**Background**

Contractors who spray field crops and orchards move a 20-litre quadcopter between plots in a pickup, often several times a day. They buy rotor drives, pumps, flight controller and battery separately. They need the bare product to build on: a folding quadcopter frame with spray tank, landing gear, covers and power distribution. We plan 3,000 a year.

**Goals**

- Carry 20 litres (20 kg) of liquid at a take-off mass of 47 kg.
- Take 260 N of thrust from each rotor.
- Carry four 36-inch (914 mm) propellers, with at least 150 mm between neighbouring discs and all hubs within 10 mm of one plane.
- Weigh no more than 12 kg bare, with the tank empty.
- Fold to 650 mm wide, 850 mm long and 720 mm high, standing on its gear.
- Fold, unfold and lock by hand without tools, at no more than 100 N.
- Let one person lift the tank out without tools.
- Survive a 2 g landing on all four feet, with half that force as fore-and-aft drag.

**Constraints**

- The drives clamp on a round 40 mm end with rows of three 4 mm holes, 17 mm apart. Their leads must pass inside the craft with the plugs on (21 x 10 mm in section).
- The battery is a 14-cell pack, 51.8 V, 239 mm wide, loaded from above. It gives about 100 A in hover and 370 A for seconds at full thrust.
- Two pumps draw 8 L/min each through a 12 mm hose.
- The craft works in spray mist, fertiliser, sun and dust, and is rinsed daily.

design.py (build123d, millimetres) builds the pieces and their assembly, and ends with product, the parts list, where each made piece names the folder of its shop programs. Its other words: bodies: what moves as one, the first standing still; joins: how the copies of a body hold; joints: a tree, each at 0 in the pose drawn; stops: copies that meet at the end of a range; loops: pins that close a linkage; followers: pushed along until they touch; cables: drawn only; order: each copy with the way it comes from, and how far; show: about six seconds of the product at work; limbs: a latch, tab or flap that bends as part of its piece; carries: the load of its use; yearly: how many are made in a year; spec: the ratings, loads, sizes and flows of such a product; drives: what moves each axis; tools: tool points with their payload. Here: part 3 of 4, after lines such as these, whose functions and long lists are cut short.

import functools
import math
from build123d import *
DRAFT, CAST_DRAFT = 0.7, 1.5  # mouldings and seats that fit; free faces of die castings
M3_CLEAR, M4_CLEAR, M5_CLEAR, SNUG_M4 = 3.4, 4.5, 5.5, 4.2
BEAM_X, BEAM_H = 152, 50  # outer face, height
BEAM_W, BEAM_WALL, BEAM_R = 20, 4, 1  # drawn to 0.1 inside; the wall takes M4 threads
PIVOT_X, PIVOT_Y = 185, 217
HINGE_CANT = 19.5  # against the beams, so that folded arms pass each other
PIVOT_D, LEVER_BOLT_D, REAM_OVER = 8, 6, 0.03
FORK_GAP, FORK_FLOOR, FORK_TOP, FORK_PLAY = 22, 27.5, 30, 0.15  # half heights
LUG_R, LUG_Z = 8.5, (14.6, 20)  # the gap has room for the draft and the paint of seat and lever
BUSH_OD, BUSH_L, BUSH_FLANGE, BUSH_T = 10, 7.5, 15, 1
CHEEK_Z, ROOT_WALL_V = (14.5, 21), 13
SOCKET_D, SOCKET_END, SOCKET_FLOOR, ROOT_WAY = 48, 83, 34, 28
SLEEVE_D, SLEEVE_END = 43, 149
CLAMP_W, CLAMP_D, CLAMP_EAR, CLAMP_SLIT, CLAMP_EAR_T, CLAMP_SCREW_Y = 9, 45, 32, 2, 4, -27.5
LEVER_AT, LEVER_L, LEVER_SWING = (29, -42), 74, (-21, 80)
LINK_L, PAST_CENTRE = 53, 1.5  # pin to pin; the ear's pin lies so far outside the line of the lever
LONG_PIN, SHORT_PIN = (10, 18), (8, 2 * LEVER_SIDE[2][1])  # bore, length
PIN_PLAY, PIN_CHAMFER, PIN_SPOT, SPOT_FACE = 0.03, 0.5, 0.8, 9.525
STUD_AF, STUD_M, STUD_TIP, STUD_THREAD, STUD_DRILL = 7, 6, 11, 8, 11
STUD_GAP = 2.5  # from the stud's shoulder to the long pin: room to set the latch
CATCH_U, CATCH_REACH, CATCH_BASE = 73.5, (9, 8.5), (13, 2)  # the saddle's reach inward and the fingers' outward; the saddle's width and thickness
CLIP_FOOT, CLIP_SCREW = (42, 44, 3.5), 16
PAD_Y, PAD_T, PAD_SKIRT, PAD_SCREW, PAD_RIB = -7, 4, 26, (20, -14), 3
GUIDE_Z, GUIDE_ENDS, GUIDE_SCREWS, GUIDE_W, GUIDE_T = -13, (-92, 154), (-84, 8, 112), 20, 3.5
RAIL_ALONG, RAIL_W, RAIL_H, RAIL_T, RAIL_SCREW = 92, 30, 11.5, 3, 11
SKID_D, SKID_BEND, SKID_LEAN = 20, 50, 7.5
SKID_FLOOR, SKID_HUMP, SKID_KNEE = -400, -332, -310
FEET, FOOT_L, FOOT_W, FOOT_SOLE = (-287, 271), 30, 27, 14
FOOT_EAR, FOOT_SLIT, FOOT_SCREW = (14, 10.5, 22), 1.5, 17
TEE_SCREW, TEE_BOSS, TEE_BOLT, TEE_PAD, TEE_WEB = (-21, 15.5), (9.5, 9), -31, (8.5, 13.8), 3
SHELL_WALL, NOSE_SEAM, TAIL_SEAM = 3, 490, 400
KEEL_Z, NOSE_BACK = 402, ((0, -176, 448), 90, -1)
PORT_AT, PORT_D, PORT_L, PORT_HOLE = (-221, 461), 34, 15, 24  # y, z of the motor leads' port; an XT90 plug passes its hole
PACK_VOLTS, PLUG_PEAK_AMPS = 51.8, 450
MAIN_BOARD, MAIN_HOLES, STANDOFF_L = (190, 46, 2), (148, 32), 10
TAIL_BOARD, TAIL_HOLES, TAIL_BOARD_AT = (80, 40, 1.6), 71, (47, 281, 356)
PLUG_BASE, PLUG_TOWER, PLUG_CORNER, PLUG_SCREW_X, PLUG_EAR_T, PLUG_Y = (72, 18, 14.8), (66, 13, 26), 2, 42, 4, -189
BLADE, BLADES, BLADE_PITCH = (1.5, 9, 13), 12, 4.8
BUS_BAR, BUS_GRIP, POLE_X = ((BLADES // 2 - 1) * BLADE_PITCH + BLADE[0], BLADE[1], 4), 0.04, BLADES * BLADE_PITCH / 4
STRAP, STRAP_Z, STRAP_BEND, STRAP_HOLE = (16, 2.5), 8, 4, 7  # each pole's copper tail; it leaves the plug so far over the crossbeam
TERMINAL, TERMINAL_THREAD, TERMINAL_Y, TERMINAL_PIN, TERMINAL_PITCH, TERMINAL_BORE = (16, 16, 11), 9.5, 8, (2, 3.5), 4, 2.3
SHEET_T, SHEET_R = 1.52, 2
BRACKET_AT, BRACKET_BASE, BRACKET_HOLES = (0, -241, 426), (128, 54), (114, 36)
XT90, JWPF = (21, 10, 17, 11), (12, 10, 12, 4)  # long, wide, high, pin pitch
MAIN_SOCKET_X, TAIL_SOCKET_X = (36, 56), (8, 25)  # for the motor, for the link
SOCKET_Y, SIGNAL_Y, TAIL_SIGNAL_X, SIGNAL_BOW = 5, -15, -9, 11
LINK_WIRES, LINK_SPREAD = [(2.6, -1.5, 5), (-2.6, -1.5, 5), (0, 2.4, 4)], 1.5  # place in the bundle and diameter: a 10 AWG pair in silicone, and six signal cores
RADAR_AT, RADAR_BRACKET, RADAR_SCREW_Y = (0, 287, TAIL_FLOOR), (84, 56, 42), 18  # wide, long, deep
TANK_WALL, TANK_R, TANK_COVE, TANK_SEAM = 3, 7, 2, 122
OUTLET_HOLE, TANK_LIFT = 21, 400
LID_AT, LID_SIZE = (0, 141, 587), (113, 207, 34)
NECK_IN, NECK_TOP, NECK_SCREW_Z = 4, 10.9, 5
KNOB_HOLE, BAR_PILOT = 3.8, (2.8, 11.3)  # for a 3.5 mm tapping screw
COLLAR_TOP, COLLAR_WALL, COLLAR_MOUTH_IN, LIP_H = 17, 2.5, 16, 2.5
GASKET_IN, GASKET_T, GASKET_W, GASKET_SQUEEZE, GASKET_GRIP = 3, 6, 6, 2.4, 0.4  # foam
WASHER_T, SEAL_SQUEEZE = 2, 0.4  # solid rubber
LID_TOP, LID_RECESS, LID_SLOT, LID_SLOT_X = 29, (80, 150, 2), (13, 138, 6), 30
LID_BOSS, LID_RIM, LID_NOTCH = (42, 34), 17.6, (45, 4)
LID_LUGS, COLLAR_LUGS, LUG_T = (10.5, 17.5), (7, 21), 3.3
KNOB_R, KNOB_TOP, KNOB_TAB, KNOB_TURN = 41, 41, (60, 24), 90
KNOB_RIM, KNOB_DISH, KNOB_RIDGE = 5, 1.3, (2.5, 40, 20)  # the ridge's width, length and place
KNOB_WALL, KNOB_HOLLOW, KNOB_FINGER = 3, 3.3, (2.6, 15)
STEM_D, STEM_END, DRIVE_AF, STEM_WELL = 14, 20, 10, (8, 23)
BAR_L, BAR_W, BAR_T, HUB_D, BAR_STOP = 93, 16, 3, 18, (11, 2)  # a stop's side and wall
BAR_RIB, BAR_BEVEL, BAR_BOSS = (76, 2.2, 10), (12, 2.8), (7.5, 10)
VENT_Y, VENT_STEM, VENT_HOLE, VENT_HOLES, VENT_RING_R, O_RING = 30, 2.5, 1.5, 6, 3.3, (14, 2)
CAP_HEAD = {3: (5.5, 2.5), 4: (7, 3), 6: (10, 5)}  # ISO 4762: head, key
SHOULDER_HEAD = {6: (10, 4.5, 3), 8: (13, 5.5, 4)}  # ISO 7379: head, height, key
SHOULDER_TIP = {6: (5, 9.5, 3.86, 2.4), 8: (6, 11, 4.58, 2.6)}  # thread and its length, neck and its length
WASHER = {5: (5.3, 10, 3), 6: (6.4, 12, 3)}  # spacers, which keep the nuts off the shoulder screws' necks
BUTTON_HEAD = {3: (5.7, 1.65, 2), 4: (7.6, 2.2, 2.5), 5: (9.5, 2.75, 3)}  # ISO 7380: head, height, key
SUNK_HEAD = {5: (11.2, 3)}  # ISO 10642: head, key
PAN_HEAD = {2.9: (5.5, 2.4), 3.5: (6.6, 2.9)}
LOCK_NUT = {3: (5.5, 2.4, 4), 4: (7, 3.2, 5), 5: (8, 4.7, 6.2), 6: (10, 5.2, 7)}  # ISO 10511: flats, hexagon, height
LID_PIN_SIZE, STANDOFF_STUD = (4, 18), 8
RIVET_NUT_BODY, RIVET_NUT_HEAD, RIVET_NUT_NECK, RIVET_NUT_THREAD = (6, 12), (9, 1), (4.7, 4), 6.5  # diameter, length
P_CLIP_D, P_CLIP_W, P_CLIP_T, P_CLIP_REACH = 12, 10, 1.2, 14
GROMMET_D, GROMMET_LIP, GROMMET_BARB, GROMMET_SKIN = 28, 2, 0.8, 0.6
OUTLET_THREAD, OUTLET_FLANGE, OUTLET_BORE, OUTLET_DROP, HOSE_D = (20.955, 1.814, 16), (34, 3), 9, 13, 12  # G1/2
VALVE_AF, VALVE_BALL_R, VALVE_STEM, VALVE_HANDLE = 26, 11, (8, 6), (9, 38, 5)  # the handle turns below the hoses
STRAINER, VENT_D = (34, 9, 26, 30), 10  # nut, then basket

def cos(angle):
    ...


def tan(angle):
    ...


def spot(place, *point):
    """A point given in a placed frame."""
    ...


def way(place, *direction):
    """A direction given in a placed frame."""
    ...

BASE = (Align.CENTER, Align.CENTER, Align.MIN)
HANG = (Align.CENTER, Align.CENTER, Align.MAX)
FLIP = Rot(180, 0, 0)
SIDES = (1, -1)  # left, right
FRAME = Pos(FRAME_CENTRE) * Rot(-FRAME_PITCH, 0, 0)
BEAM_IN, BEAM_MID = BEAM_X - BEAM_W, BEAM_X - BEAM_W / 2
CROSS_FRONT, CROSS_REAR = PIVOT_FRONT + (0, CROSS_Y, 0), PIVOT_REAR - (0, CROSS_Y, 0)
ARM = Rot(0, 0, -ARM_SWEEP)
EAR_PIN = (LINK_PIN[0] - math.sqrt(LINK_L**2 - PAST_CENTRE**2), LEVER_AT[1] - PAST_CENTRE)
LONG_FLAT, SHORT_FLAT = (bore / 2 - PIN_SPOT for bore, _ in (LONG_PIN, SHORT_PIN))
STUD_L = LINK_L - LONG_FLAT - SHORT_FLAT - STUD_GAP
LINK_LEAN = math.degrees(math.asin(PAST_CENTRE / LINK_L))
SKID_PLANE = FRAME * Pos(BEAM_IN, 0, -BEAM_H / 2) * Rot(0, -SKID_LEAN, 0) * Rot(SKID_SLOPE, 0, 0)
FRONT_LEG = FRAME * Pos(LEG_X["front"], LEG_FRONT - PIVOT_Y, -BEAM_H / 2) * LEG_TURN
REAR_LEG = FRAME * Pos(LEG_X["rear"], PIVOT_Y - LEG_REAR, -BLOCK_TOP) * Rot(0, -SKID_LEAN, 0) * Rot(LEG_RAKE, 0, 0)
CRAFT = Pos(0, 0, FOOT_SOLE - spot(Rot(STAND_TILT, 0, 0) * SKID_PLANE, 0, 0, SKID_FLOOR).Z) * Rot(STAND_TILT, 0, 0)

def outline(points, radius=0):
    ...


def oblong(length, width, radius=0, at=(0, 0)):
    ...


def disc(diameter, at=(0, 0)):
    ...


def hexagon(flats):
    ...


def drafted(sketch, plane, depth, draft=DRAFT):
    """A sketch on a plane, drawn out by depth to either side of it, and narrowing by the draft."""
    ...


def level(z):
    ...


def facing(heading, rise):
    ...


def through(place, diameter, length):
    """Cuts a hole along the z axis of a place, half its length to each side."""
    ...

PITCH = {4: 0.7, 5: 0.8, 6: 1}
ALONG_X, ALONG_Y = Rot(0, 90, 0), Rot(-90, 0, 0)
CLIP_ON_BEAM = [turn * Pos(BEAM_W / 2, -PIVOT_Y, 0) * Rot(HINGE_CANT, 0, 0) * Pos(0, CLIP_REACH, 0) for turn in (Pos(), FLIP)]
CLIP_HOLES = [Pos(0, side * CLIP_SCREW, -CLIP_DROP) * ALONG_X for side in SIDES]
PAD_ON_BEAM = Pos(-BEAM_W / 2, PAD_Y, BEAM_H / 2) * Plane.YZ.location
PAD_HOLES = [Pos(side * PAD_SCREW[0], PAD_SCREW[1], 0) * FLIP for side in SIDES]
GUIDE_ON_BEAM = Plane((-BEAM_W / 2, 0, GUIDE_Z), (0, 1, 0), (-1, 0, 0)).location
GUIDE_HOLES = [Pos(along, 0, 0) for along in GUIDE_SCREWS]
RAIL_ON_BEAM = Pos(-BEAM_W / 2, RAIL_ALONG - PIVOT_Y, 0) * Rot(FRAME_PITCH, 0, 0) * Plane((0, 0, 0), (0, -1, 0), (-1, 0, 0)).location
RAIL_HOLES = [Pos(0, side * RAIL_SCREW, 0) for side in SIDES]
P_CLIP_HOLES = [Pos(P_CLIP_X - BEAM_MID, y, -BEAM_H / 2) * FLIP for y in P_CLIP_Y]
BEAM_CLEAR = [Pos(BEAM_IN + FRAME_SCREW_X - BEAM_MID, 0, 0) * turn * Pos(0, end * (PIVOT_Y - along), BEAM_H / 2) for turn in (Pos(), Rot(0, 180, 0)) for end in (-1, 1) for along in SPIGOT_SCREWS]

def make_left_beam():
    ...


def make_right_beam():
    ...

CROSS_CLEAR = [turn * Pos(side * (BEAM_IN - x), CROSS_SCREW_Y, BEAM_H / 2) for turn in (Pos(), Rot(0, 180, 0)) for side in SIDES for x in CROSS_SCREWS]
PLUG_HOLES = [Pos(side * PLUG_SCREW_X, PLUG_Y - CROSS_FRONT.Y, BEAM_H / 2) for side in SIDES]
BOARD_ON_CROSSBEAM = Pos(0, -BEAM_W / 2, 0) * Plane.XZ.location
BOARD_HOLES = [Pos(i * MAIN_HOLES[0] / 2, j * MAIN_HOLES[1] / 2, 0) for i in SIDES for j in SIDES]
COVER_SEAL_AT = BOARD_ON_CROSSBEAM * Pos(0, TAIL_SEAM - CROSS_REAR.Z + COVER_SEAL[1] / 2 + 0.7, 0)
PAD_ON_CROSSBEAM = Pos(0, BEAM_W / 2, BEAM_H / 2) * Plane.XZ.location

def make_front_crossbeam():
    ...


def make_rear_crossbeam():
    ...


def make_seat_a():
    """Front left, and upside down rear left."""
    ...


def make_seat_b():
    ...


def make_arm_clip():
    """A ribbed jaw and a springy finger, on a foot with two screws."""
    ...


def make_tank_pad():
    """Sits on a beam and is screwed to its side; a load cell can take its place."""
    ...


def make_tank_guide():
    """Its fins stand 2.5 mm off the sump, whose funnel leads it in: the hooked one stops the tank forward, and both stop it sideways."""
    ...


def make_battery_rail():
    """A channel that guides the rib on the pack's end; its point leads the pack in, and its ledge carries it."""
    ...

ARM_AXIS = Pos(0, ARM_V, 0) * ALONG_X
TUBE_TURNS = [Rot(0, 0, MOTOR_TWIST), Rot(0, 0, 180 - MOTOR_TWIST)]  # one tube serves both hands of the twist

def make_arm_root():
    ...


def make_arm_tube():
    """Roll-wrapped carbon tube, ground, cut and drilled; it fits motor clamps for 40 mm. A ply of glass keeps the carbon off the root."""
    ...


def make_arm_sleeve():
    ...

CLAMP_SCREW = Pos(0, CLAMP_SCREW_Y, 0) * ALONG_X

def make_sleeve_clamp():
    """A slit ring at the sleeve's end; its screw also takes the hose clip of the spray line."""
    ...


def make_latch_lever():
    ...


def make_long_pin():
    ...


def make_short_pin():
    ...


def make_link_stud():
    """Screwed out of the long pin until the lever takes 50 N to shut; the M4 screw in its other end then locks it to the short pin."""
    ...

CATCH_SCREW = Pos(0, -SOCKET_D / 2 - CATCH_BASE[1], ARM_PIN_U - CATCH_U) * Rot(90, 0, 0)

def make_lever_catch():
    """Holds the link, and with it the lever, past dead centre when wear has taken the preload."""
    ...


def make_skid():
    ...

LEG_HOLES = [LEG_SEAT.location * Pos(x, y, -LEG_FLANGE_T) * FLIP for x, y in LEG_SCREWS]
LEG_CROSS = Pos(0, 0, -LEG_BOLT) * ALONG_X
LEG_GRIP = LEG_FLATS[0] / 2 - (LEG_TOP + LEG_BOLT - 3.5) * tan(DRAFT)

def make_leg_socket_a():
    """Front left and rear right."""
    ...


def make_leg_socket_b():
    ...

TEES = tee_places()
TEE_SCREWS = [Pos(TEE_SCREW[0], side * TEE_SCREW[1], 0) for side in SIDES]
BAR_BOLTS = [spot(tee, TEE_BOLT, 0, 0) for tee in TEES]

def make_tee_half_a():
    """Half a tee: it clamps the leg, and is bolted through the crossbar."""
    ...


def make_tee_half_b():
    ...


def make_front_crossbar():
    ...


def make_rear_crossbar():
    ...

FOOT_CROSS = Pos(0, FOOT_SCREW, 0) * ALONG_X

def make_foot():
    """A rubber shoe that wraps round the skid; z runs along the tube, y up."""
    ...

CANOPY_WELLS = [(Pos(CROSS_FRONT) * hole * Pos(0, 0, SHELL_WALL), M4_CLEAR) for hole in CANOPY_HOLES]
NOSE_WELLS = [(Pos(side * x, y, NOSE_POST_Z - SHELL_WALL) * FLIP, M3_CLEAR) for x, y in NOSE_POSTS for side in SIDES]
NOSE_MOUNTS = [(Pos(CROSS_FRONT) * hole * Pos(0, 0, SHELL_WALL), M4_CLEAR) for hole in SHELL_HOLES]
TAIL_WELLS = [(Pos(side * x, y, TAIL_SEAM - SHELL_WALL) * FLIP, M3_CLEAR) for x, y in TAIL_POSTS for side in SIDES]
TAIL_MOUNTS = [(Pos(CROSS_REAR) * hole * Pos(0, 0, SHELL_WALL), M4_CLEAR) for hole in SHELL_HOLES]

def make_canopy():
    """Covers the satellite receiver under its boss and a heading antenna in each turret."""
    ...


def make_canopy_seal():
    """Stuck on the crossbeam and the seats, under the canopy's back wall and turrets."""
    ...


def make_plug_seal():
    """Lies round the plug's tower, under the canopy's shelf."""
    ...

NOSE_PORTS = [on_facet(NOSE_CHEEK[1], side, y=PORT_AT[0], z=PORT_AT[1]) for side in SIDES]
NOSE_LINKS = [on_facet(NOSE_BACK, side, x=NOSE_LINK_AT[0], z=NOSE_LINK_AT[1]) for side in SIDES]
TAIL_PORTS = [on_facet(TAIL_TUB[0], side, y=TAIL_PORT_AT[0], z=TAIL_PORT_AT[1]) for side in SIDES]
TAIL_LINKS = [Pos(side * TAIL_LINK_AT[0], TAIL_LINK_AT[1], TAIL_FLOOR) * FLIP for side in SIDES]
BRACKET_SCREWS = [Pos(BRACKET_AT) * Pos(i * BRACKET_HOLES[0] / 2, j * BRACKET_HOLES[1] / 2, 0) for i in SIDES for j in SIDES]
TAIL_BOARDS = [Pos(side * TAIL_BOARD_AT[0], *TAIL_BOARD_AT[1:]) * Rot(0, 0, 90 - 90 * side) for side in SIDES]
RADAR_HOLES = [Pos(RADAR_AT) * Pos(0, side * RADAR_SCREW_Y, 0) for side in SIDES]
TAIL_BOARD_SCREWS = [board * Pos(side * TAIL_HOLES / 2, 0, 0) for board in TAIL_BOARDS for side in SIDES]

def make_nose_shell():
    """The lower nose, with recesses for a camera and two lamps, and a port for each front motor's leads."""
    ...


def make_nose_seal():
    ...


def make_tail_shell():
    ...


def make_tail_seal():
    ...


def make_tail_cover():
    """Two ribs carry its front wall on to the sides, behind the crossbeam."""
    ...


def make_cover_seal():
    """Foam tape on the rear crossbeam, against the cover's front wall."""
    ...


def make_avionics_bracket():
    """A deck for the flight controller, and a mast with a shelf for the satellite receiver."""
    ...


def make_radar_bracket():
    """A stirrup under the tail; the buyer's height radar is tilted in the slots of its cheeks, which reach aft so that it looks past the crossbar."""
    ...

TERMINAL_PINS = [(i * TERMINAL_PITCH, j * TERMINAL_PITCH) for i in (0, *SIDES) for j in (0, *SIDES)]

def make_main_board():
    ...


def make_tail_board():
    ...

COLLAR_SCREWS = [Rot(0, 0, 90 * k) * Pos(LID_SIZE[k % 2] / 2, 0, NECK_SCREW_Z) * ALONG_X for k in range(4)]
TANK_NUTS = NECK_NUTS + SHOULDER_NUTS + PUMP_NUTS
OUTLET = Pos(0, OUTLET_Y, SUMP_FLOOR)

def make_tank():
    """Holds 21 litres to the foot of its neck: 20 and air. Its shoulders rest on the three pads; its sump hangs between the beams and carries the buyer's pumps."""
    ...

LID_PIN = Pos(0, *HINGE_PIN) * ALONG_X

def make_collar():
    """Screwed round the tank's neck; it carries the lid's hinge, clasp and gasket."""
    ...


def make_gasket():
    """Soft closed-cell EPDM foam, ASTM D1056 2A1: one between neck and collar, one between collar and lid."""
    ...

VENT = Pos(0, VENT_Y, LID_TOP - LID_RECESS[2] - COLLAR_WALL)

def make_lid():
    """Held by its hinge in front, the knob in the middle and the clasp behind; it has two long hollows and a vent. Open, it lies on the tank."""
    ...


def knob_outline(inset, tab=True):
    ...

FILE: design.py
def make_latch_knob():
    """A hexagonal grip with a tab; its stem turns the lock bar."""
    seam, reach, (ridge_w, ridge_l, ridge_x) = LID_BOSS[1], KNOB_TAB[0], KNOB_RIDGE
    bar_top = COLLAR_TOP - COLLAR_WALL
    with BuildPart() as knob:
        add(drafted(knob_outline(0), level(seam), KNOB_TOP - seam, 5))
        add(drafted(knob_outline(KNOB_WALL), level(seam), KNOB_HOLLOW, 5), mode=Mode.SUBTRACT)
        add(drafted(knob_outline(KNOB_RIM, False), level(KNOB_TOP), -KNOB_DISH, 20), mode=Mode.SUBTRACT)
        add(drafted(oblong(ridge_w, ridge_l, 1, (ridge_x, 0)), level(KNOB_TOP - KNOB_DISH - 0.2), KNOB_DISH, 10))
        add(drafted(oblong(*KNOB_FINGER, 1, (KNOB_WALL / 2 - reach, 0)), level(seam), LID_TOP + 1 - seam, 3))
        # a ring bears on the lid's boss; the stem ends in a square drive
        add(drafted(disc(LID_BOSS[0] - 4), level(seam + 4), -4, 2).cut(drafted(disc(LID_BOSS[0] - 8), level(seam), 4, 2)))
        add(drafted(disc(STEM_D + 0.2), level(seam + 4), STEM_END - seam - 4))
        add(drafted(oblong(DRIVE_AF, DRIVE_AF, 1.5), level(STEM_END), bar_top - STEM_END))
        add(drafted(disc(STEM_WELL[0]), level(KNOB_TOP), STEM_WELL[1] - KNOB_TOP), mode=Mode.SUBTRACT)
        through(Pos(0, 0, STEM_END), KNOB_HOLE, 20)
    return knob.part


def make_lock_bar():
    """Turns under the collar's rim; the bevels on its tips draw the lid down."""
    top = COLLAR_TOP - COLLAR_WALL
    (rib_l, rib_w, rib_h), (bevel_l, bevel_h), (boss_d, boss_h) = BAR_RIB, BAR_BEVEL, BAR_BOSS
    with BuildPart() as bar:
        add(drafted(oblong(BAR_L, BAR_W, 4), level(top - BAR_T), BAR_T, 1))
        add(drafted(disc(HUB_D), level(top - BAR_T), STEM_END - top + BAR_T, 1))
        add(drafted(oblong(DRIVE_AF + 0.2, DRIVE_AF + 0.2, 1.5), level(STEM_END), top - STEM_END), mode=Mode.SUBTRACT)
        for side in SIDES:
            add(drafted(oblong(rib_l, rib_w, 1, (0, side * (BAR_W - rib_w - 1) / 2)), level(top - BAR_T), -rib_h, 1))
            add(Rot(0, 0, 90 - 90 * side) * drafted(outline([(-BAR_W / 2 - 1, top - bevel_h), (-1, top), (-BAR_W / 2 - 1, top)]), Plane.YZ.offset(BAR_L / 2 - bevel_l), bevel_l + 1, 0), mode=Mode.SUBTRACT)
        add(drafted(disc(boss_d), level(top - BAR_T), -boss_h, 1))
        with Locations((0, 0, top)):
            Cylinder(BAR_PILOT[0] / 2, BAR_PILOT[1], align=HANG, mode=Mode.SUBTRACT)
    return bar.part


# ---- Bought parts

def shank(size, length):
    with BuildPart() as part:
        Cylinder(size / 2, length, align=HANG)
        chamfer(part.edges().sort_by(Axis.Z)[0], 0.12 * size)
    return part.part


def make_cap_screw(size, length):
    head, key = CAP_HEAD[size]
    with BuildPart() as screw:
        Cylinder(head / 2, size, align=BASE)
        chamfer(screw.edges().sort_by(Axis.Z)[-1], 0.1 * size)
        add(shank(size, length))
        add(drafted(hexagon(key), level(size), -0.55 * size, 0), mode=Mode.SUBTRACT)
    return screw.part


def make_shoulder_screw(size, length):
    """The head bears at z = 0; bushes and lever run on the ground shoulder."""
    (head, height, key), (thread, thread_l, neck, neck_l) = SHOULDER_HEAD[size], SHOULDER_TIP[size]
    with BuildPart() as screw:
        Cylinder(head / 2, height, align=BASE)
        chamfer(screw.edges().sort_by(Axis.Z)[-1], 0.04 * head)
        Cylinder(size / 2, length, align=HANG)
        chamfer(screw.edges().sort_by(Axis.Z)[0], 0.03 * size)
        Cylinder(neck / 2, length + neck_l, align=HANG)
        add(Pos(0, 0, -length - neck_l) * shank(thread, thread_l - neck_l))
        add(drafted(hexagon(key), level(height), -0.6 * height, 0), mode=Mode.SUBTRACT)
    return screw.part


def make_washer(size):
    bore, outside, thick = WASHER[size]
    with BuildPart() as washer:
        Cylinder(outside / 2, thick, align=BASE)
        Hole(bore / 2)
    return washer.part


def make_rivet_nut():
    """Its closed end, and a sealing ring under its head, keep the tank tight."""
    (body, length), (head, head_t), (neck, neck_l) = RIVET_NUT_BODY, RIVET_NUT_HEAD, RIVET_NUT_NECK
    with BuildPart() as nut:
        Cylinder(body / 2, length, align=HANG)  # at its set length, without knurl and fold
        chamfer(nut.edges().sort_by(Axis.Z)[0], 0.4)
        Cylinder(head / 2, head_t, align=BASE)
        Cylinder(neck / 2, 2 * neck_l, mode=Mode.SUBTRACT)
        Cylinder(2, neck_l + RIVET_NUT_THREAD, align=HANG, mode=Mode.SUBTRACT)
    return nut.part


def make_button_screw(size, length):
    head, height, key = BUTTON_HEAD[size]
    with BuildPart() as screw:
        with BuildSketch(Plane.XZ):
            with BuildLine():
                Polyline((0.6 * key, height), (0, height), (0, 0), (head / 2, 0), (head / 2, 0.15 * height))
                RadiusArc((0.6 * key, height), (head / 2, 0.15 * height), 0.55 * head)
            make_face()
        revolve(axis=Axis.Z)
        add(shank(size, length))
        add(drafted(hexagon(key), level(height), -0.7 * height, 0), mode=Mode.SUBTRACT)
    return screw.part


def make_sunk_screw(size, length):
    head, key = SUNK_HEAD[size]
    with BuildPart() as screw:
        Cone(size / 2, head / 2, (head - size) / 2, align=HANG)
        add(shank(size, length))
        add(drafted(hexagon(key), Plane.XY, -0.4 * size, 0), mode=Mode.SUBTRACT)
    return screw.part


def make_tapping_screw(size, length):
    head, height = PAN_HEAD[size]
    with BuildPart() as screw:
        with BuildSketch(Plane.XZ):
            Polygon((0, -length), (0.1 * size, -length), (size / 2, 0.8 * size - length), (size / 2, 0), (head / 2, 0), (head / 2, 0.58 * height), (head / 3, height), (0, height), align=None)
        revolve(axis=Axis.Z)
        with Locations(Pos(0, 0, height), Pos(0, 0, height) * Rot(0, 0, 90)):
            Box(size, size / 5, height / 2, align=HANG, mode=Mode.SUBTRACT)
    return screw.part


def make_lock_nut(size):
    flats, body, height = LOCK_NUT[size]
    with BuildPart() as nut:
        extrude(hexagon(flats), body)
        with Locations((0, 0, body)):
            Cone(0.47 * flats, 0.4 * flats, height - body, align=BASE)
        Cylinder(size / 2, height, align=BASE, mode=Mode.SUBTRACT)
    return nut.part


def make_lid_pin():
    diameter, length = LID_PIN_SIZE
    with BuildPart() as pin:
        Cylinder(diameter / 2, length, align=HANG)  # three ridges, 4.25 across, bite in the collar's outer lug
        chamfer(pin.edges().filter_by(GeomType.CIRCLE), 0.3)
    return pin.part


def make_o_ring():
    bore, cord = O_RING
    with BuildPart() as ring:
        Torus((bore + cord) / 2, cord / 2)
    return ring.part


def make_pivot_bush():
    with BuildPart() as bush:
        Cylinder(BUSH_OD / 2, BUSH_L - BUSH_T, align=HANG)
        chamfer(bush.edges().sort_by(Axis.Z)[0], 0.3)
        Cylinder(BUSH_FLANGE / 2, BUSH_T, align=BASE)
        Cylinder(PIVOT_D / 2, 3 * BUSH_L, mode=Mode.SUBTRACT)
    return bush.part


def make_standoff():
    with BuildPart() as standoff:
        extrude(hexagon(LOCK_NUT[4][0]), STANDOFF_L)
        add(shank(4, STANDOFF_STUD))
        with Locations((0, 0, STANDOFF_L)):
            Cylinder(2, STANDOFF_STUD, align=HANG, mode=Mode.SUBTRACT)
    return standoff.part


def make_p_clip():
    """Drawn shut: the cable runs along y, and the screw goes through both legs."""
    middle, end = P_CLIP_D / 2 + P_CLIP_T, P_CLIP_REACH + P_CLIP_W / 2
    with BuildPart() as clip:
        with BuildSketch(Plane.XZ):
            add(disc(2 * middle, (0, middle)))
            add(oblong(end, 2 * P_CLIP_T, 0, (end / 2, P_CLIP_T)))
            add(disc(P_CLIP_D, (0, middle)), mode=Mode.SUBTRACT)
        extrude(amount=P_CLIP_W / 2, both=True)
        fillet(clip.edges().filter_by(Axis.Z).group_by(Axis.X)[-1], 0.4 * P_CLIP_W)
        through(Pos(P_CLIP_REACH, 0, 0), 4.4, 10)
    return clip.part


def grommet(skin):
    """Pushed in from outside until its conical lip is through the wall. It is slit to each bore, and goes round leads that have their plugs."""
    r, tip = PORT_HOLE / 2, -SHELL_WALL - GROMMET_LIP
    with BuildPart() as plug:
        with BuildSketch(Plane.XZ) as section:  # drawn with its slits shut
            Polygon((0, GROMMET_LIP), (0, tip), (r - GROMMET_BARB, tip), (r + GROMMET_BARB, -SHELL_WALL), (r, -SHELL_WALL), (r, 0), (GROMMET_D / 2, 0), (GROMMET_D / 2, GROMMET_LIP), align=None)
            fillet(section.vertices().group_by(Axis.Y)[-1].sort_by(Axis.X)[-1], GROMMET_LIP / 2)
        revolve(axis=Axis.Z)
        for x, y, diameter in LINK_WIRES:
            with Locations((LINK_SPREAD * x, LINK_SPREAD * y, GROMMET_LIP - skin)):
                Cylinder(diameter / 2, GROMMET_LIP - tip, align=HANG, mode=Mode.SUBTRACT)
    return plug.part


def make_grommet():
    return grommet(0)


def make_port_seal():
    """A skin shuts each bore until the buyer lays a motor's leads in."""
    return grommet(GROMMET_SKIN)


def pole_strap():
    """A pole's copper tail, seen from the top of its bus bar: down through the plug, forward over the board, and down on its terminal."""
    wide, thick = STRAP
    face = CROSS_FRONT.Y - PLUG_Y - BEAM_W / 2 - STANDOFF_L - MAIN_BOARD[2] - TERMINAL[2] - thick / 2
    run, screw = STRAP_Z - PLUG_TOWER[2], TERMINAL_Y - BEAM_H / 2 - PLUG_TOWER[2]
    with BuildPart() as strap:
        with BuildLine(Plane.YZ) as path:
            FilletPolyline((0, -BUS_BAR[2]), (0, run), (face, run), (face, screw - wide / 2), radius=STRAP_BEND)
        with BuildSketch(level(-BUS_BAR[2])):
            Rectangle(wide, thick)
        sweep(path=path.wire())
        through(Pos(0, face, screw) * ALONG_Y, STRAP_HOLE, 2 * thick)
    return strap.part


def make_battery_plug():
    """The blade connector's body; the tails of its poles leave toward -y."""
    with BuildPart() as plug:
        extrude(oblong(2 * PLUG_SCREW_X + 10, PLUG_BASE[1], 4), PLUG_EAR_T)
        extrude(oblong(*PLUG_BASE[:2], PLUG_CORNER), PLUG_BASE[2])
        extrude(oblong(*PLUG_TOWER[:2], PLUG_CORNER), PLUG_TOWER[2])
        with GridLocations(2 * PLUG_SCREW_X, 0, 2, 1):
            Hole(M4_CLEAR / 2)
        with Locations((0, 0, PLUG_TOWER[2])), GridLocations(2 * POLE_X, 0, 2, 1):
            Box(BUS_BAR[0] - BUS_GRIP, BUS_BAR[1] - BUS_GRIP, BUS_BAR[2], align=HANG, mode=Mode.SUBTRACT)
        add([Pos(side * POLE_X, 0, PLUG_TOWER[2]) * pole_strap() for side in SIDES], mode=Mode.SUBTRACT)
    return plug.part


def make_plug_blades():
    """One pole of the connector: its blades, on a bus bar that is pressed into the body, and its tail."""
    with BuildPart() as pole:
        with GridLocations(BLADE_PITCH, 0, BLADES // 2, 1):
            Box(*BLADE, align=BASE)
        chamfer(pole.edges().filter_by(Axis.X).group_by(Axis.Z)[-1], 2)
        Box(*BUS_BAR, align=HANG)
        add(pole_strap())
    return pole.part

def make_board_terminal():
    """A tapped block on nine solder pins."""
    diameter, length = TERMINAL_PIN
    with BuildPart() as terminal:
        Box(*TERMINAL, align=BASE)
        with Locations((0, 0, TERMINAL[2])):
            Hole(3, TERMINAL_THREAD)
        with Locations(*TERMINAL_PINS):
            Cylinder(diameter / 2, length, align=HANG)
    return terminal.part


def make_connector(size):
    """A keyed connector; on an XT90, plus lies toward +y and minus at the bevelled end."""
    long, wide, high, pitch = size
    with BuildPart() as connector:
        extrude(oblong(wide, long), high)
        chamfer(connector.edges().filter_by(Axis.Z).group_by(Axis.Y)[0], wide / 4)
        with Locations(*((0, side * pitch / 2, high) for side in SIDES)):
            Cylinder(pitch / 5, high / 2, align=HANG, mode=Mode.SUBTRACT)
    return connector.part


def make_tank_outlet():
    """A three-way ball valve, whose flange bears at z = 0. Drawn open to the pumps, aft; half a turn opens the drain in front, and a quarter shuts both."""
    (thread, _, length), (flange, flange_t) = OUTLET_THREAD, OUTLET_FLANGE
    (stem, stem_l), (handle_w, handle_l, handle_t) = VALVE_STEM, VALVE_HANDLE
    barb, drain_barb = Pos(0, 0, -OUTLET_DROP) * ALONG_Y, Pos(0, 0, -OUTLET_DROP) * Rot(90, 0, 0)
    under = -OUTLET_DROP - HOSE_D / 2 - 2
    with BuildPart() as outlet:
        Cylinder(thread / 2, length, align=BASE)
        Cylinder(flange / 2, flange_t, align=HANG)
        extrude(hexagon(VALVE_AF), under)
        with Locations((0, 0, under)):
            Cylinder(stem / 2, stem_l + 1, align=HANG)
        add(drafted(oblong(handle_w, handle_l, 3, (0, handle_l / 2 - 7)), level(under - stem_l), -handle_t, 0))
        with Locations(barb, drain_barb):
            Cylinder(HOSE_D / 2, 3 * HOSE_D, align=BASE)
        with Locations(*(end * Pos(0, 0, k * HOSE_D / 2) for end in (barb, drain_barb) for k in (3, 4, 5))):
            Cone(HOSE_D / 2 + 0.8, HOSE_D / 2 - 0.2, HOSE_D / 2, align=BASE)
        with Locations((0, 0, -OUTLET_DROP - OUTLET_BORE / 2 - 0.5)):
            Cylinder(OUTLET_BORE / 2 + 2, 50, align=BASE, mode=Mode.SUBTRACT)
        with Locations(barb, drain_barb * Pos(0, 0, VALVE_BALL_R)):  # the ball shuts the drain
            Cylinder(OUTLET_BORE / 2, 50, align=BASE, mode=Mode.SUBTRACT)
    return outlet.part


def make_outlet_washer():
    with BuildPart() as washer:
        Cylinder(OUTLET_FLANGE[0] / 2, WASHER_T, align=BASE)
        Hole(OUTLET_HOLE / 2)
    return washer.part


def make_strainer():
    """The outlet's nut, with a slotted basket."""
    nut_d, nut_h, basket_d, height = STRAINER
    with BuildPart() as strainer:
        extrude(hexagon(nut_d * cos(30)), nut_h)
        Cylinder(basket_d / 2, height, align=BASE)
        Cylinder(OUTLET_THREAD[0] / 2, height - 2, align=BASE, mode=Mode.SUBTRACT)
        with Locations(*(Pos(0, 0, height - 3) * Rot(0, 0, angle) for angle in range(0, 180, 30))):
            Box(nut_d, 1.5, height - nut_h - 6, align=HANG, mode=Mode.SUBTRACT)
    return strainer.part


def make_vent_valve():
    """An umbrella under the lid's air holes lets air in; a duckbill in its stem, whose bulb holds it, lets pressure out."""
    with BuildPart() as valve:
        with BuildSketch(Plane.XZ):
            Polygon((0, -1.5), (VENT_D / 2, -0.4), (VENT_D / 2, 0), (VENT_STEM / 2, 0), (VENT_STEM / 2, COLLAR_WALL), (1.7, COLLAR_WALL), (0.8, COLLAR_WALL + 1.5), (0, COLLAR_WALL + 1.5), align=None)
        revolve(axis=Axis.Z)
    return valve.part


# ---- Where the pieces stand

def opposite(place):
    """The same place on the craft's other side, for the mirror image of the piece."""
    p, x, z = place.position, way(place, 1, 0, 0), way(place, 0, 0, 1)
    return Plane((-p.X, p.Y, p.Z), x_dir=(x.X, -x.Y, -x.Z), z_dir=(-z.X, z.Y, z.Z)).location


def both_sides(places, turn=Pos()):
    """Places on the left, and then their mirror images; turn stands for mirroring the piece."""
    return [*(CRAFT * place for place in places), *(CRAFT * opposite(place) * turn for place in places)]


def lifted(places, by):
    return [place * Pos(0, 0, by) for place in places]


def on_craft(places):
    return [CRAFT * place for place in places]


def bolted(places, half):
    """Places for through screws and for their nuts, half a grip to each side."""
    return lifted(places, half), lifted([place * FLIP for place in places], half)


HALF_TURN = Rot(0, 0, 180)
CORNERS = ["front left", "front right", "rear right", "rear left"]
SEATS = [CRAFT * FRAME * end * Pos(side * PIVOT_X, -PIVOT_Y, 0) * Rot(HINGE_CANT, 0, 0) * Rot(0, 90 - 90 * side, 0) for end, side in ((Pos(), 1), (Pos(), -1), (FLIP, -1), (FLIP, 1))]
ARMS = [seat * ARM for seat in SEATS]
HEAD_DOWN = [FLIP if way(seat, 0, 0, 1).Z > 0 else Pos() for seat in SEATS]
PIVOT_BOLTS, PIVOT_WASHERS = bolted([arm * turn for arm, turn in zip(ARMS, HEAD_DOWN)], FORK_FLOOR)
LEVERS = [arm * Pos(*LEVER_AT) for arm in ARMS]
LEVER_BOLTS, LEVER_WASHERS = bolted([lever * turn for lever, turn in zip(LEVERS, HEAD_DOWN)], LUG_Z[1])
PIVOT_NUTS, LEVER_NUTS = lifted(PIVOT_WASHERS, WASHER[6][2]), lifted(LEVER_WASHERS, WASHER[5][2])
LINKS = [arm * Pos(*EAR_PIN) * Rot(0, 0, LINK_LEAN) for arm in ARMS]
SHORT_PINS = [link * Pos(LINK_L, 0, 0) for link in LINKS]
STUDS = lifted([link * ALONG_X for link in LINKS], LONG_FLAT + STUD_GAP)
BUSHES = [arm * turn * Pos(0, 0, CHEEK_Z[1]) for arm in ARMS for turn in (Pos(), FLIP)]
TUBES = [arm * ARM_AXIS for arm in ARMS]
TURNED_TUBES = [tube * TUBE_TURNS[hand] for tube, hand in zip(TUBES, (1, 0, 0, 1))]
CATCHES = lifted(TUBES, CATCH_U)
CLAMPS = lifted(TUBES, SLEEVE_END + CLAMP_W / 2)
CLAMP_BOLTS, CLAMP_NUTS = bolted([clamp * CLAMP_SCREW * turn * FLIP for clamp, turn in zip(CLAMPS, HEAD_DOWN)], CLAMP_SLIT / 2 + CLAMP_EAR_T)

BEAM = FRAME * Pos(BEAM_MID, 0, 0)
FRONT_CROSS, REAR_CROSS = CRAFT * Pos(CROSS_FRONT), CRAFT * Pos(CROSS_REAR) * HALF_TURN
UNDER_SOCKET = [hole for hole in BEAM_CLEAR if hole.position.Y < 0 and hole.position.Z < 0]
BEAM_SCREWS = both_sides([BEAM * hole for hole in BEAM_CLEAR if hole not in UNDER_SOCKET])
CROSSBEAM_SCREWS = [cross * hole for cross in (FRONT_CROSS, REAR_CROSS) for hole in CROSS_CLEAR]
CLIPS = both_sides([BEAM * clip for clip in CLIP_ON_BEAM], HALF_TURN)
CLIP_SCREWS = lifted([clip * hole for clip in CLIPS for hole in CLIP_HOLES], CLIP_FOOT[2] - (CLIP_SCREW - 3.5) * tan(DRAFT))
PADS = [*both_sides([BEAM * PAD_ON_BEAM]), REAR_CROSS * PAD_ON_CROSSBEAM]
PAD_SCREWS = lifted([pad * hole for pad in PADS for hole in PAD_HOLES], PAD_T)
GUIDES = both_sides([BEAM * GUIDE_ON_BEAM], HALF_TURN)
GUIDE_BOLTS = lifted([guide * hole for guide in GUIDES for hole in GUIDE_HOLES], GUIDE_T)
RAILS = both_sides([BEAM * RAIL_ON_BEAM])
RAIL_SCREWS = lifted([rail * hole for rail in RAILS for hole in RAIL_HOLES], RAIL_T)
P_CLIPS = both_sides([BEAM * hole * Pos(-P_CLIP_REACH, 0, 0) for hole in P_CLIP_HOLES], HALF_TURN)
P_CLIP_SCREWS = [clip * Pos(P_CLIP_REACH, 0, 2 * P_CLIP_T) for clip in P_CLIPS]

LEGS = both_sides([FRONT_LEG, REAR_LEG * HALF_TURN])  # front left, rear left, front right, rear right
FRONT_LEG_SCREWS, REAR_LEG_SCREWS = (both_sides([leg * hole for hole in holes]) for leg, holes in ((FRONT_LEG, LEG_HOLES), (REAR_LEG * HALF_TURN, [opposite(hole) for hole in LEG_HOLES])))
LEG_BOLTS, LEG_NUTS = bolted(both_sides([leg * LEG_CROSS for leg in (FRONT_LEG, REAR_LEG)]), LEG_GRIP)
SKIDS = both_sides([SKID_PLANE])
SHOES = both_sides([SKID_PLANE * Pos(0, s, SKID_FLOOR) * Rot(0, SKID_LEAN, 0) * Rot(90, 0, 0) for s in FEET])
FOOT_BOLTS, FOOT_NUTS = bolted([shoe * FOOT_CROSS for shoe in SHOES], FOOT_EAR[1] / 2)
TEE_PAIRS = both_sides(TEES, Rot(0, 180, 0))
TEE_BOLTS, TEE_NUTS = bolted(both_sides([tee * screw * FLIP for tee in TEES for screw in TEE_SCREWS]), TEE_BOSS[1])
CROSSBAR_BOLTS, CROSSBAR_NUTS = bolted(both_sides([tee * Pos(TEE_BOLT, 0, 0) * FLIP for tee in TEES]), TEE_PAD[1])
CROSSBARS = [CRAFT * Plane((0, bolt.Y, bolt.Z), x_dir=(1, 0, 0), z_dir=way(tee, 0, 0, 1)).location for tee, bolt in zip(TEES, BAR_BOLTS)]

PLUG = CRAFT * Pos(0, PLUG_Y, CROSS_FRONT.Z + BEAM_H / 2)
POLES = [PLUG * Pos(side * POLE_X, 0, PLUG_TOWER[2]) for side in SIDES]
PLUG_SCREWS = lifted([FRONT_CROSS * hole for hole in PLUG_HOLES], PLUG_EAR_T)
STANDOFFS = [FRONT_CROSS * BOARD_ON_CROSSBEAM * hole for hole in BOARD_HOLES]
BOARD = FRONT_CROSS * BOARD_ON_CROSSBEAM * Pos(0, 0, STANDOFF_L)
BOARD_SCREWS = lifted(STANDOFFS, STANDOFF_L + MAIN_BOARD[2])
TERMINALS = [BOARD * Pos(side * POLE_X, TERMINAL_Y, MAIN_BOARD[2]) for side in SIDES]
TERMINAL_SCREWS = lifted(TERMINALS, TERMINAL[2] + STRAP[1])


def on_boards(main_x, main_y, tail_x):
    """A connector's four places: left and right on the main board, and then on each tail board."""
    main = [BOARD * Pos(side * main_x, main_y, MAIN_BOARD[2]) * Rot(0, 0, 90 - 90 * side) for side in SIDES]
    return main + on_craft(board * Pos(tail_x, 0, TAIL_BOARD[2]) for board in TAIL_BOARDS)


MOTOR_SOCKETS, LINK_SOCKETS = (on_boards(main_x, SOCKET_Y, tail_x) for main_x, tail_x in zip(MAIN_SOCKET_X, TAIL_SOCKET_X))
SIGNAL_SOCKETS = on_boards(MAIN_SOCKET_X[1], SIGNAL_Y, TAIL_SIGNAL_X)
LINK_PLUGS, SIGNAL_PLUGS = lifted(LINK_SOCKETS, XT90[2]), lifted(SIGNAL_SOCKETS, JWPF[2])
MOUNT_SCREWS = on_craft(place for place, _ in NOSE_MOUNTS + TAIL_MOUNTS + CANOPY_WELLS)
COVER_SCREWS = on_craft(place for place, _ in NOSE_WELLS + TAIL_WELLS)
DECK_SCREWS = on_craft(lifted(BRACKET_SCREWS, SHEET_T) + lifted(TAIL_BOARD_SCREWS, TAIL_BOARD[2]))
RADAR_SCREWS, RADAR_NUTS = on_craft(lifted([hole * FLIP for hole in RADAR_HOLES], SHEET_T)), on_craft(lifted(RADAR_HOLES, SHELL_WALL))
LINK_PORTS = [Plane(NOSE_LINKS[0].position, facing(NOSE_BACK[1], NOSE_BACK[2] - 90), facing(*NOSE_BACK[1:])).location, TAIL_LINKS[0] * Rot(0, 0, 90)]
GROMMETS, PORT_SEALS = both_sides(LINK_PORTS), on_craft(NOSE_PORTS + TAIL_PORTS)

LID = CRAFT * Pos(LID_AT)
GASKETS = [LID * Pos(0, 0, seat_z - GASKET_SQUEEZE / 2) for seat_z in (NECK_TOP, COLLAR_TOP)]
NECK_SCREWS = [LID * screw for screw in COLLAR_SCREWS]
LID_PINS = lifted([LID * LID_PIN * turn for turn in (Pos(), FLIP)], COLLAR_LUGS[1] + LUG_T / 2)
OUTLET_SEAT = CRAFT * OUTLET * Pos(0, 0, SEAL_SQUEEZE - WASHER_T)

if __name__ == "__main__":
    seat_a, seat_b, root, lever = make_seat_a(), make_seat_b(), make_arm_root(), make_latch_lever()
    tube, sleeve, clamp, bush = make_arm_tube(), make_arm_sleeve(), make_sleeve_clamp(), make_pivot_bush()
    long_pin, short_pin, stud, catch = make_long_pin(), make_short_pin(), make_link_stud(), make_lever_catch()
    clip, pad, guide, rail, p_clip = make_arm_clip(), make_tank_pad(), make_tank_guide(), make_battery_rail(), make_p_clip()
    socket_a, socket_b, skid, foot = make_leg_socket_a(), make_leg_socket_b(), make_skid(), make_foot()
    tee_a, tee_b, gasket = make_tee_half_a(), make_tee_half_b(), make_gasket()
    blades, standoff, tail_board = make_plug_blades(), make_standoff(), make_tail_board()
    xt90, jwpf, terminal = make_connector(XT90), make_connector(JWPF), make_board_terminal()
    link_grommet, port_seal, rivet_nut, lid_pin = make_grommet(), make_port_seal(), make_rivet_nut(), make_lid_pin()
    pivot_bolt, lever_bolt = make_shoulder_screw(PIVOT_D, 2 * FORK_FLOOR), make_shoulder_screw(LEVER_BOLT_D, 2 * LUG_Z[1])
    button = {length: make_button_screw(4, length) for length in (8, 10, 12)}
    frame_screw, sunk = {length: make_button_screw(5, length) for length in (12, 16, 20)}, make_sunk_screw(5, 12)
    cap = {size: make_cap_screw(*size) for size in ((6, 10), (4, 12), (4, 35), (3, 25), (3, 16))}
    tapping = {size: make_tapping_screw(*size) for size in ((2.9, 9.5), (3.5, 19))}
    nut, washer = {size: make_lock_nut(size) for size in LOCK_NUT}, {size: make_washer(size) for size in WASHER}

    assembly = Compound(children=[
        CRAFT * BEAM * make_left_beam(),  # Left beam-1
        CRAFT * opposite(BEAM) * make_right_beam(),  # Right beam-1
        FRONT_CROSS * make_front_crossbeam(),  # Front crossbeam-1
        REAR_CROSS * make_rear_crossbeam(),  # Rear crossbeam-1
        SEATS[0] * seat_a,  # Seat A-1
        SEATS[3] * seat_a,  # Seat A-2
        SEATS[1] * seat_b,  # Seat B-1
        SEATS[2] * seat_b,  # Seat B-2
        *[place * frame_screw[12] for place in BEAM_SCREWS],  # Beam screw
        *[place * sunk for place in CROSSBEAM_SCREWS],  # Crossbeam screw
        *[place * clip for place in CLIPS],  # Arm clip
        *[place * button[10] for place in CLIP_SCREWS],  # Clip screw
        *[place * pad for place in PADS],  # Tank pad
        *[place * button[10] for place in PAD_SCREWS],  # Pad screw
        *[place * guide for place in GUIDES],  # Tank guide
        *[place * button[8] for place in GUIDE_BOLTS],  # Guide screw
        *[place * rail for place in RAILS],  # Battery rail
        *[place * button[8] for place in RAIL_SCREWS],  # Rail screw
        *[place * p_clip for place in P_CLIPS],  # Cable clip
        *[place * button[8] for place in P_CLIP_SCREWS],  # Cable clip screw

        *[place * root for place in ARMS],  # Arm root
        *[place * bush for place in BUSHES],  # Pivot bush
        *[place * tube for place in lifted(TURNED_TUBES, SOCKET_FLOOR)],  # Arm tube
        *[place * sleeve for place in lifted(TUBES, SOCKET_END)],  # Arm sleeve
        *[place * catch for place in CATCHES],  # Lever catch
        *[place * CATCH_SCREW * button[8] for place in CATCHES],  # Tube screw
        *[place * clamp for place in CLAMPS],  # Sleeve clamp
        *[place * cap[3, 16] for place in CLAMP_BOLTS],  # Clamp screw
        *[place * nut[3] for place in CLAMP_NUTS],  # Clamp nut
        *[place * pivot_bolt for place in PIVOT_BOLTS],  # Pivot bolt
        *[place * washer[6] for place in PIVOT_WASHERS],  # Pivot washer
        *[place * nut[6] for place in PIVOT_NUTS],  # Pivot nut
        *[place * lever for place in LEVERS],  # Latch lever
        *[place * lever_bolt for place in LEVER_BOLTS],  # Lever bolt
        *[place * washer[5] for place in LEVER_WASHERS],  # Lever washer
        *[place * nut[5] for place in LEVER_NUTS],  # Lever nut
        *[place * long_pin for place in LINKS],  # Long pin
        *[place * short_pin for place in SHORT_PINS],  # Short pin
        *[place * stud for place in STUDS],  # Link stud
        *[place * cap[4, 12] for place in lifted(STUDS, STUD_L + 2 * SHORT_FLAT)],  # Link screw

        LEGS[0] * socket_a,  # Leg socket A-1
        LEGS[3] * socket_a,  # Leg socket A-2
        LEGS[1] * socket_b,  # Leg socket B-1
        LEGS[2] * socket_b,  # Leg socket B-2
        *[place * frame_screw[20] for place in FRONT_LEG_SCREWS],  # Front leg screw
        *[place * frame_screw[16] for place in REAR_LEG_SCREWS],  # Rear leg screw
        *[place * skid for place in SKIDS],  # Skid
        *[place * cap[4, 35] for place in LEG_BOLTS],  # Leg bolt
        *[place * nut[4] for place in LEG_NUTS],  # Leg nut
        *[place * foot for place in SHOES],  # Foot
        *[place * cap[3, 16] for place in FOOT_BOLTS],  # Foot screw
        *[place * nut[3] for place in FOOT_NUTS],  # Foot nut
        CROSSBARS[0] * make_front_crossbar(),  # Front crossbar-1
        CROSSBARS[1] * make_rear_crossbar(),  # Rear crossbar-1
        *[place * tee_a for place in TEE_PAIRS],  # Tee half A
        *[place * tee_b for place in TEE_PAIRS],  # Tee half B
        *[place * cap[3, 25] for place in TEE_BOLTS],  # Tee screw
        *[place * nut[3] for place in TEE_NUTS],  # Tee nut
        *[place * cap[4, 35] for place in CROSSBAR_BOLTS],  # Crossbar bolt
        *[place * nut[4] for place in CROSSBAR_NUTS],  # Crossbar nut

        PLUG * make_battery_plug(),  # Battery plug-1
        *[place * blades for place in POLES],  # Plug blades
        *[place * button[10] for place in PLUG_SCREWS],  # Plug screw
        *[place * standoff for place in STANDOFFS],  # Standoff
        BOARD * make_main_board(),  # Main board-1
        *[place * button[8] for place in BOARD_SCREWS],  # Board screw
        *[place * tail_board for place in on_craft(TAIL_BOARDS)],  # Tail board
        *[place * xt90 for place in MOTOR_SOCKETS],  # Motor socket
        *[place * xt90 for place in LINK_SOCKETS],  # Link socket
        *[place * xt90 for place in LINK_PLUGS],  # Link plug
        *[place * jwpf for place in SIGNAL_SOCKETS],  # Signal socket
        *[place * jwpf for place in SIGNAL_PLUGS],  # Signal plug
        *[place * terminal for place in TERMINALS],  # Board terminal
        *[place * cap[6, 10] for place in TERMINAL_SCREWS],  # Terminal screw
        CRAFT * Pos(BRACKET_AT) * make_avionics_bracket(),  # Avionics bracket-1
        *[place * tapping[2.9, 9.5] for place in DECK_SCREWS],  # Deck screw
        CRAFT * make_nose_shell(),  # Nose shell-1
        CRAFT * make_canopy(),  # Canopy-1
        CRAFT * make_tail_shell(),  # Tail shell-1
        CRAFT * make_tail_cover(),  # Tail cover-1
        *[place * button[8] for place in MOUNT_SCREWS],  # Shell screw
        *[place * tapping[2.9, 9.5] for place in COVER_SCREWS],  # Cover screw
        CRAFT * Pos(RADAR_AT) * FLIP * make_radar_bracket(),  # Radar bracket-1
        *[place * button[10] for place in RADAR_SCREWS],  # Radar screw
        *[place * nut[4] for place in RADAR_NUTS],  # Radar nut
        *[place * link_grommet for place in GROMMETS],  # Grommet
        *[place * port_seal for place in PORT_SEALS],  # Port seal
        CRAFT * make_nose_seal(),  # Nose seal-1
        CRAFT * make_tail_seal(),  # Tail seal-1
        CRAFT * Pos(0, 0, CROSS_FRONT.Z + BEAM_H / 2) * make_canopy_seal(),  # Canopy seal-1
        PLUG * Pos(0, 0, PLUG_BASE[2]) * make_plug_seal(),  # Plug seal-1
        REAR_CROSS * COVER_SEAL_AT * make_cover_seal(),  # Cover seal-1

        CRAFT * make_tank(),  # Tank-1
        OUTLET_SEAT * make_tank_outlet(),  # Tank outlet-1
        OUTLET_SEAT * make_outlet_washer(),  # Outlet washer-1
        CRAFT * OUTLET * Pos(0, 0, TANK_WALL) * make_strainer(),  # Strainer-1
        *[place * rivet_nut for place in on_craft(TANK_NUTS)],  # Rivet nut
        LID * make_collar(),  # Collar-1
        *[place * gasket for place in GASKETS],  # Gasket
        *[place * button[12] for place in NECK_SCREWS],  # Collar screw
        LID * make_lid(),  # Lid-1
        *[place * lid_pin for place in LID_PINS],  # Lid pin
        LID * VENT * make_vent_valve(),  # Vent valve-1
        LID * make_latch_knob(),  # Latch knob-1
        LID * Pos(0, 0, STEM_END + (O_RING[1] - SEAL_SQUEEZE) / 2) * make_o_ring(),  # Stem seal-1
        LID * make_lock_bar(),  # Lock bar-1
        LID * Pos(0, 0, STEM_WELL[1]) * tapping[3.5, 19],  # Knob screw-1
    ])


# ---- The product

def xyz(vector):
    return [round(value, 3) for value in vector]


def axis(place):
    return xyz(way(place, 0, 0, 1))


def pivot(place):
    return {"at": xyz(place.position), "axis": axis(place)}


def copies(name, *numbers):
    return [f"{name}-{number}" for number in numbers]


def made(name, material, finish, **more):
    return {name: {"folder": name.lower().replace(" ", "_"), "material": material, "finish": finish, **more}}


def standard(size, *names, finish="blackened stainless steel"):
    return {name: {"bought": size, "finish": finish} for name in names}


def unit(name, bought, material, finish, grams, **more):
    return {name: {"bought": bought, "material": material, "finish": finish, "grams": grams, **more}}


def threads(places, size, depth, male=False, pitch=None):
    return [{"male": male, "d": size, "pitch": pitch or PITCH[size], "from": xyz(place.position), "to": xyz(spot(place, 0, 0, -depth))} for place in places]


def shoulder_screw(name, size, length, grams):
    thread, thread_l, _, neck_l = SHOULDER_TIP[size]
    tip = threads([Pos(0, 0, -length - neck_l)], thread, thread_l - neck_l, male=True)
    return unit(name, f"shoulder screw {size} x {length:g}, M{thread}, ISO 7379, 12.9, zinc flake", "alloy steel 12.9", "zinc steel", grams, threads=tip)


GREY, DARK, BLACK, BLUE = "#55565b paint", "#333437 paint", "#242427 plastic", "#2c5290 plastic"
CARBON, STEEL = "#47484c plastic", "stainless steel"
CONNECTOR = f"battery blade connector 60 V, 300 A continuous, {PLUG_PEAK_AMPS} A for 10 s, with copper tails for M6"
LINK_CONNECTOR, SIGNAL_CONNECTOR = "XT90 connector, 2 poles, 45 A, 90 A peak", "sealed signal connector JST JWPF, 6 poles"

PIECES = {
    **made("Left beam", "aluminium 6061-T6", GREY),
    **made("Right beam", "aluminium 6061-T6", GREY),
    **made("Front crossbeam", "aluminium 6061-T6", GREY),
    **made("Rear crossbeam", "aluminium 6061-T6", GREY),
    **made("Seat A", "aluminium A380", DARK),
    **made("Seat B", "aluminium A380", DARK),
    **made("Arm root", "aluminium A380", DARK),
    **made("Latch lever", "aluminium A380", GREY),
    **made("Link stud", "stainless steel 420", STEEL, threads=threads([Pos()], STUD_M, STUD_TIP, male=True) + threads([Pos(0, 0, STUD_L)], 4, STUD_THREAD)),
    **made("Long pin", "stainless steel 420", STEEL, threads=threads([ALONG_X * Pos(0, 0, LONG_FLAT)], STUD_M, LONG_PIN[0] - PIN_SPOT)),
    **made("Short pin", "stainless steel 420", STEEL),
    **made("Lever catch", "acetal (POM)", BLACK),
    **made("Sleeve clamp", "PA6", BLACK),
    **made("Arm clip", "PA6", BLACK),
    **made("Tank pad", "PA6-GF30", BLACK),
    **made("Tank guide", "PA6-GF30", BLACK),
    **made("Battery rail", "PA6", BLACK),
    **made("Leg socket A", "aluminium A380", DARK),
    **made("Leg socket B", "aluminium A380", DARK),
    **made("Skid", "aluminium 6061-T6", DARK),
    **made("Front crossbar", "aluminium 6061-T6", DARK),
    **made("Rear crossbar", "aluminium 6061-T6", DARK),
    **made("Tee half A", "PA6-GF30", BLACK),
    **made("Tee half B", "PA6-GF30", BLACK),
    **made("Foot", "rubber EPDM", "black rubber"),
    **made("Canopy", "ASA", BLUE),
    **made("Nose shell", "ASA", BLUE),
    **made("Tail cover", "ASA", BLUE),
    **made("Tail shell", "ASA", BLACK),
    **made("Avionics bracket", "aluminium 5052-H32", "aluminium"),
    **made("Radar bracket", "aluminium 5052-H32", "aluminium"),
    **made("Main board", "FR4", "black plastic"),
    **made("Tail board", "FR4", "black plastic"),
    **made("Tank", "HDPE", "#dedde4 plastic"),
    **made("Collar", "PP", BLACK),
    **made("Lid", "PP", "#3a3b3e plastic"),
    **made("Latch knob", "acetal (POM)", "#e0303a plastic"),
    **made("Lock bar", "acetal (POM)", BLACK),
    **made("Gasket", "foam", "black rubber"),  # closed-cell EPDM
    **made("Canopy seal", "foam", "black rubber"),
    **made("Plug seal", "foam", "black rubber"),
    **unit("Nose seal", "closed-cell EPDM foam tape 3 x 2, self-adhesive", "foam", "black rubber", 0.8),
    **unit("Tail seal", "closed-cell EPDM foam tape 3 x 2, self-adhesive", "foam", "black rubber", 0.7),
    **unit("Cover seal", "closed-cell EPDM foam tape 6 x 3, self-adhesive", "foam", "black rubber", 0.7),
    **unit("Arm tube", "carbon fibre tube 40 x 36 x 510, roll-wrapped, clear glass outer ply, ground to 0.05", "carbon fibre", CARBON, 189),
    **unit("Arm sleeve", "carbon fibre tube 43 x 40.3 x 66, roll-wrapped", "carbon fibre", CARBON, 18),
    **unit("Pivot bush", "flanged composite bush 8 x 10 x 7.5, flange 15", "mild steel strip with sintered bronze and PTFE lining", "tin-plated steel", 2.33),
    **shoulder_screw("Pivot bolt", PIVOT_D, 2 * FORK_FLOOR, 29),
    **shoulder_screw("Lever bolt", LEVER_BOLT_D, 2 * LUG_Z[1], 12.6),
    **unit("Rivet nut", "blind rivet nut M4, knurled, closed end, flat head with sealing ring, sheet 2-4, stainless A2", "stainless steel 304", STEEL, 1.9, threads=threads([Pos(0, 0, -RIVET_NUT_NECK[1])], 4, RIVET_NUT_THREAD)),
    **unit("Lid pin", "grooved pin 4 x 18, ISO 8745, stainless A2", "stainless steel 304", STEEL, 1.8),
    **unit("Cable clip", "nylon P-clip 12 mm, 10 wide, M4, black", "pa6", "black plastic", 0.95, flexible=True),
    **unit("Standoff", "board spacer M4 x 10, male and female", "brass", "brass", 3.61, threads=threads([Pos()], 4, STANDOFF_STUD, male=True) + threads([Pos(0, 0, STANDOFF_L)], 4, STANDOFF_STUD)),
    **unit("Grommet", "split push-in grommet for a 24 mm hole in a 3 mm panel, bores 5, 5 and 4", "rubber EPDM", "black rubber", 3.6),
    **unit("Port seal", "split membrane grommet for a 24 mm hole in a 3 mm panel, bores 5, 5 and 4", "rubber EPDM", "black rubber", 3.6),
    **unit("Battery plug", CONNECTOR, "PA6-GF30", "black plastic", 36),
    **unit("Plug blades", CONNECTOR, "copper", "gold", 42),
    **unit("Board terminal", "high-current board terminal M6, 9 solder pins, 300 A", "brass", "tin-plated steel", 20, threads=threads([Pos(0, 0, TERMINAL[2])], 6, TERMINAL_THREAD)),
    **unit("Motor socket", "XT90 board socket, 2 poles, 45 A, 90 A peak", "PA6", "#e2a820 plastic", 8),
    **unit("Link socket", LINK_CONNECTOR, "PA6", "#e2a820 plastic", 8),
    **unit("Link plug", LINK_CONNECTOR, "PA6", "#e2a820 plastic", 7),
    **unit("Signal socket", SIGNAL_CONNECTOR, "PBT-GF30", "white plastic", 1.2),
    **unit("Signal plug", SIGNAL_CONNECTOR, "PBT-GF30", "white plastic", 1.2),
    **unit("Lever washer", "spacer washer 5.3 x 10 x 3, stainless A2", "stainless steel 304", STEEL, 1.3),
    **unit("Pivot washer", "spacer washer 6.4 x 12 x 3, stainless A2", "stainless steel 304", STEEL, 1.9),
    **unit("Tank outlet", "three-way ball valve, flanged G1/2 inlet in line with the handle's axis, two 12 mm hose barbs, 9 mm bore", "PP", "black plastic", 20, threads=threads([Pos(0, 0, OUTLET_THREAD[2])], OUTLET_THREAD[0], OUTLET_THREAD[2], male=True, pitch=OUTLET_THREAD[1])),
    **unit("Outlet washer", "flat washer 21 x 34 x 2, EPDM", "rubber EPDM", "black rubber", 1.3),
    **unit("Strainer", "suction strainer with G1/2 nut", "PP", "black plastic", 7, threads=threads([Pos(0, 0, STRAINER[1])], OUTLET_THREAD[0], STRAINER[1], pitch=OUTLET_THREAD[1])),
    **unit("Vent valve", "two-way duckbill and umbrella vent valve 10 mm, silicone", "silicone", "black rubber", 0.1),
    # screws without a lock nut go into their metal threads with medium threadlocker
    **standard("ISO7380 M4x8", "Tube screw"),  # set in the wet epoxy, which keeps liquid out of its hole

    **standard("ISO7380 M4x8", "Guide screw", "Rail screw", "Cable clip screw", "Board screw", "Shell screw"),
    **standard("ISO7380 M4x10", "Clip screw", "Pad screw", "Plug screw", "Radar screw"),
    **standard("ISO7380 M4x12", "Collar screw"),
    **standard("ISO7380 M5x12", "Beam screw"),
    **standard("ISO7380 M5x16", "Rear leg screw"),
    **standard("ISO7380 M5x20", "Front leg screw"),
    **standard("ISO10642 M5x12", "Crossbeam screw"),
    **standard("ISO4762 M6x10", "Terminal screw", finish=STEEL),
    **standard("ISO4762 M3x16", "Clamp screw", "Foot screw"),
    **standard("ISO4762 M3x25", "Tee screw"),
    **standard("ISO4762 M4x12", "Link screw", finish=STEEL),
    **standard("ISO4762 M4x35", "Leg bolt", "Crossbar bolt"),
    **standard("ISO10511 M3", "Clamp nut", "Foot nut", "Tee nut"),
    **standard("ISO10511 M4", "Leg nut", "Crossbar nut", "Radar nut"),
    **standard("ISO7040 M5", "Lever nut", finish=STEEL),
    **standard("ISO7040 M6", "Pivot nut", finish=STEEL),
    **standard("TAPPING 2.9x9.5", "Deck screw", "Cover screw", finish=STEEL),
    **standard("TAPPING 3.5x19", "Knob screw", finish=STEEL),
    **standard("ORING 14x2", "Stem seal", finish="black rubber"),
}

SEAT_NAMES, CLIP_NUMBERS = ["Seat A-1", "Seat B-1", "Seat B-2", "Seat A-2"], (1, 3, 4, 2)
LEG_NAMES = ["Leg socket A-1", "Leg socket B-1", "Leg socket B-2", "Leg socket A-2"]
BODIES = {"frame": ["Left beam-1"]}
JOINTS, LOOPS, STOPS, JOINS, LIMBS, FOLLOWERS = [], [], [], [], [], []
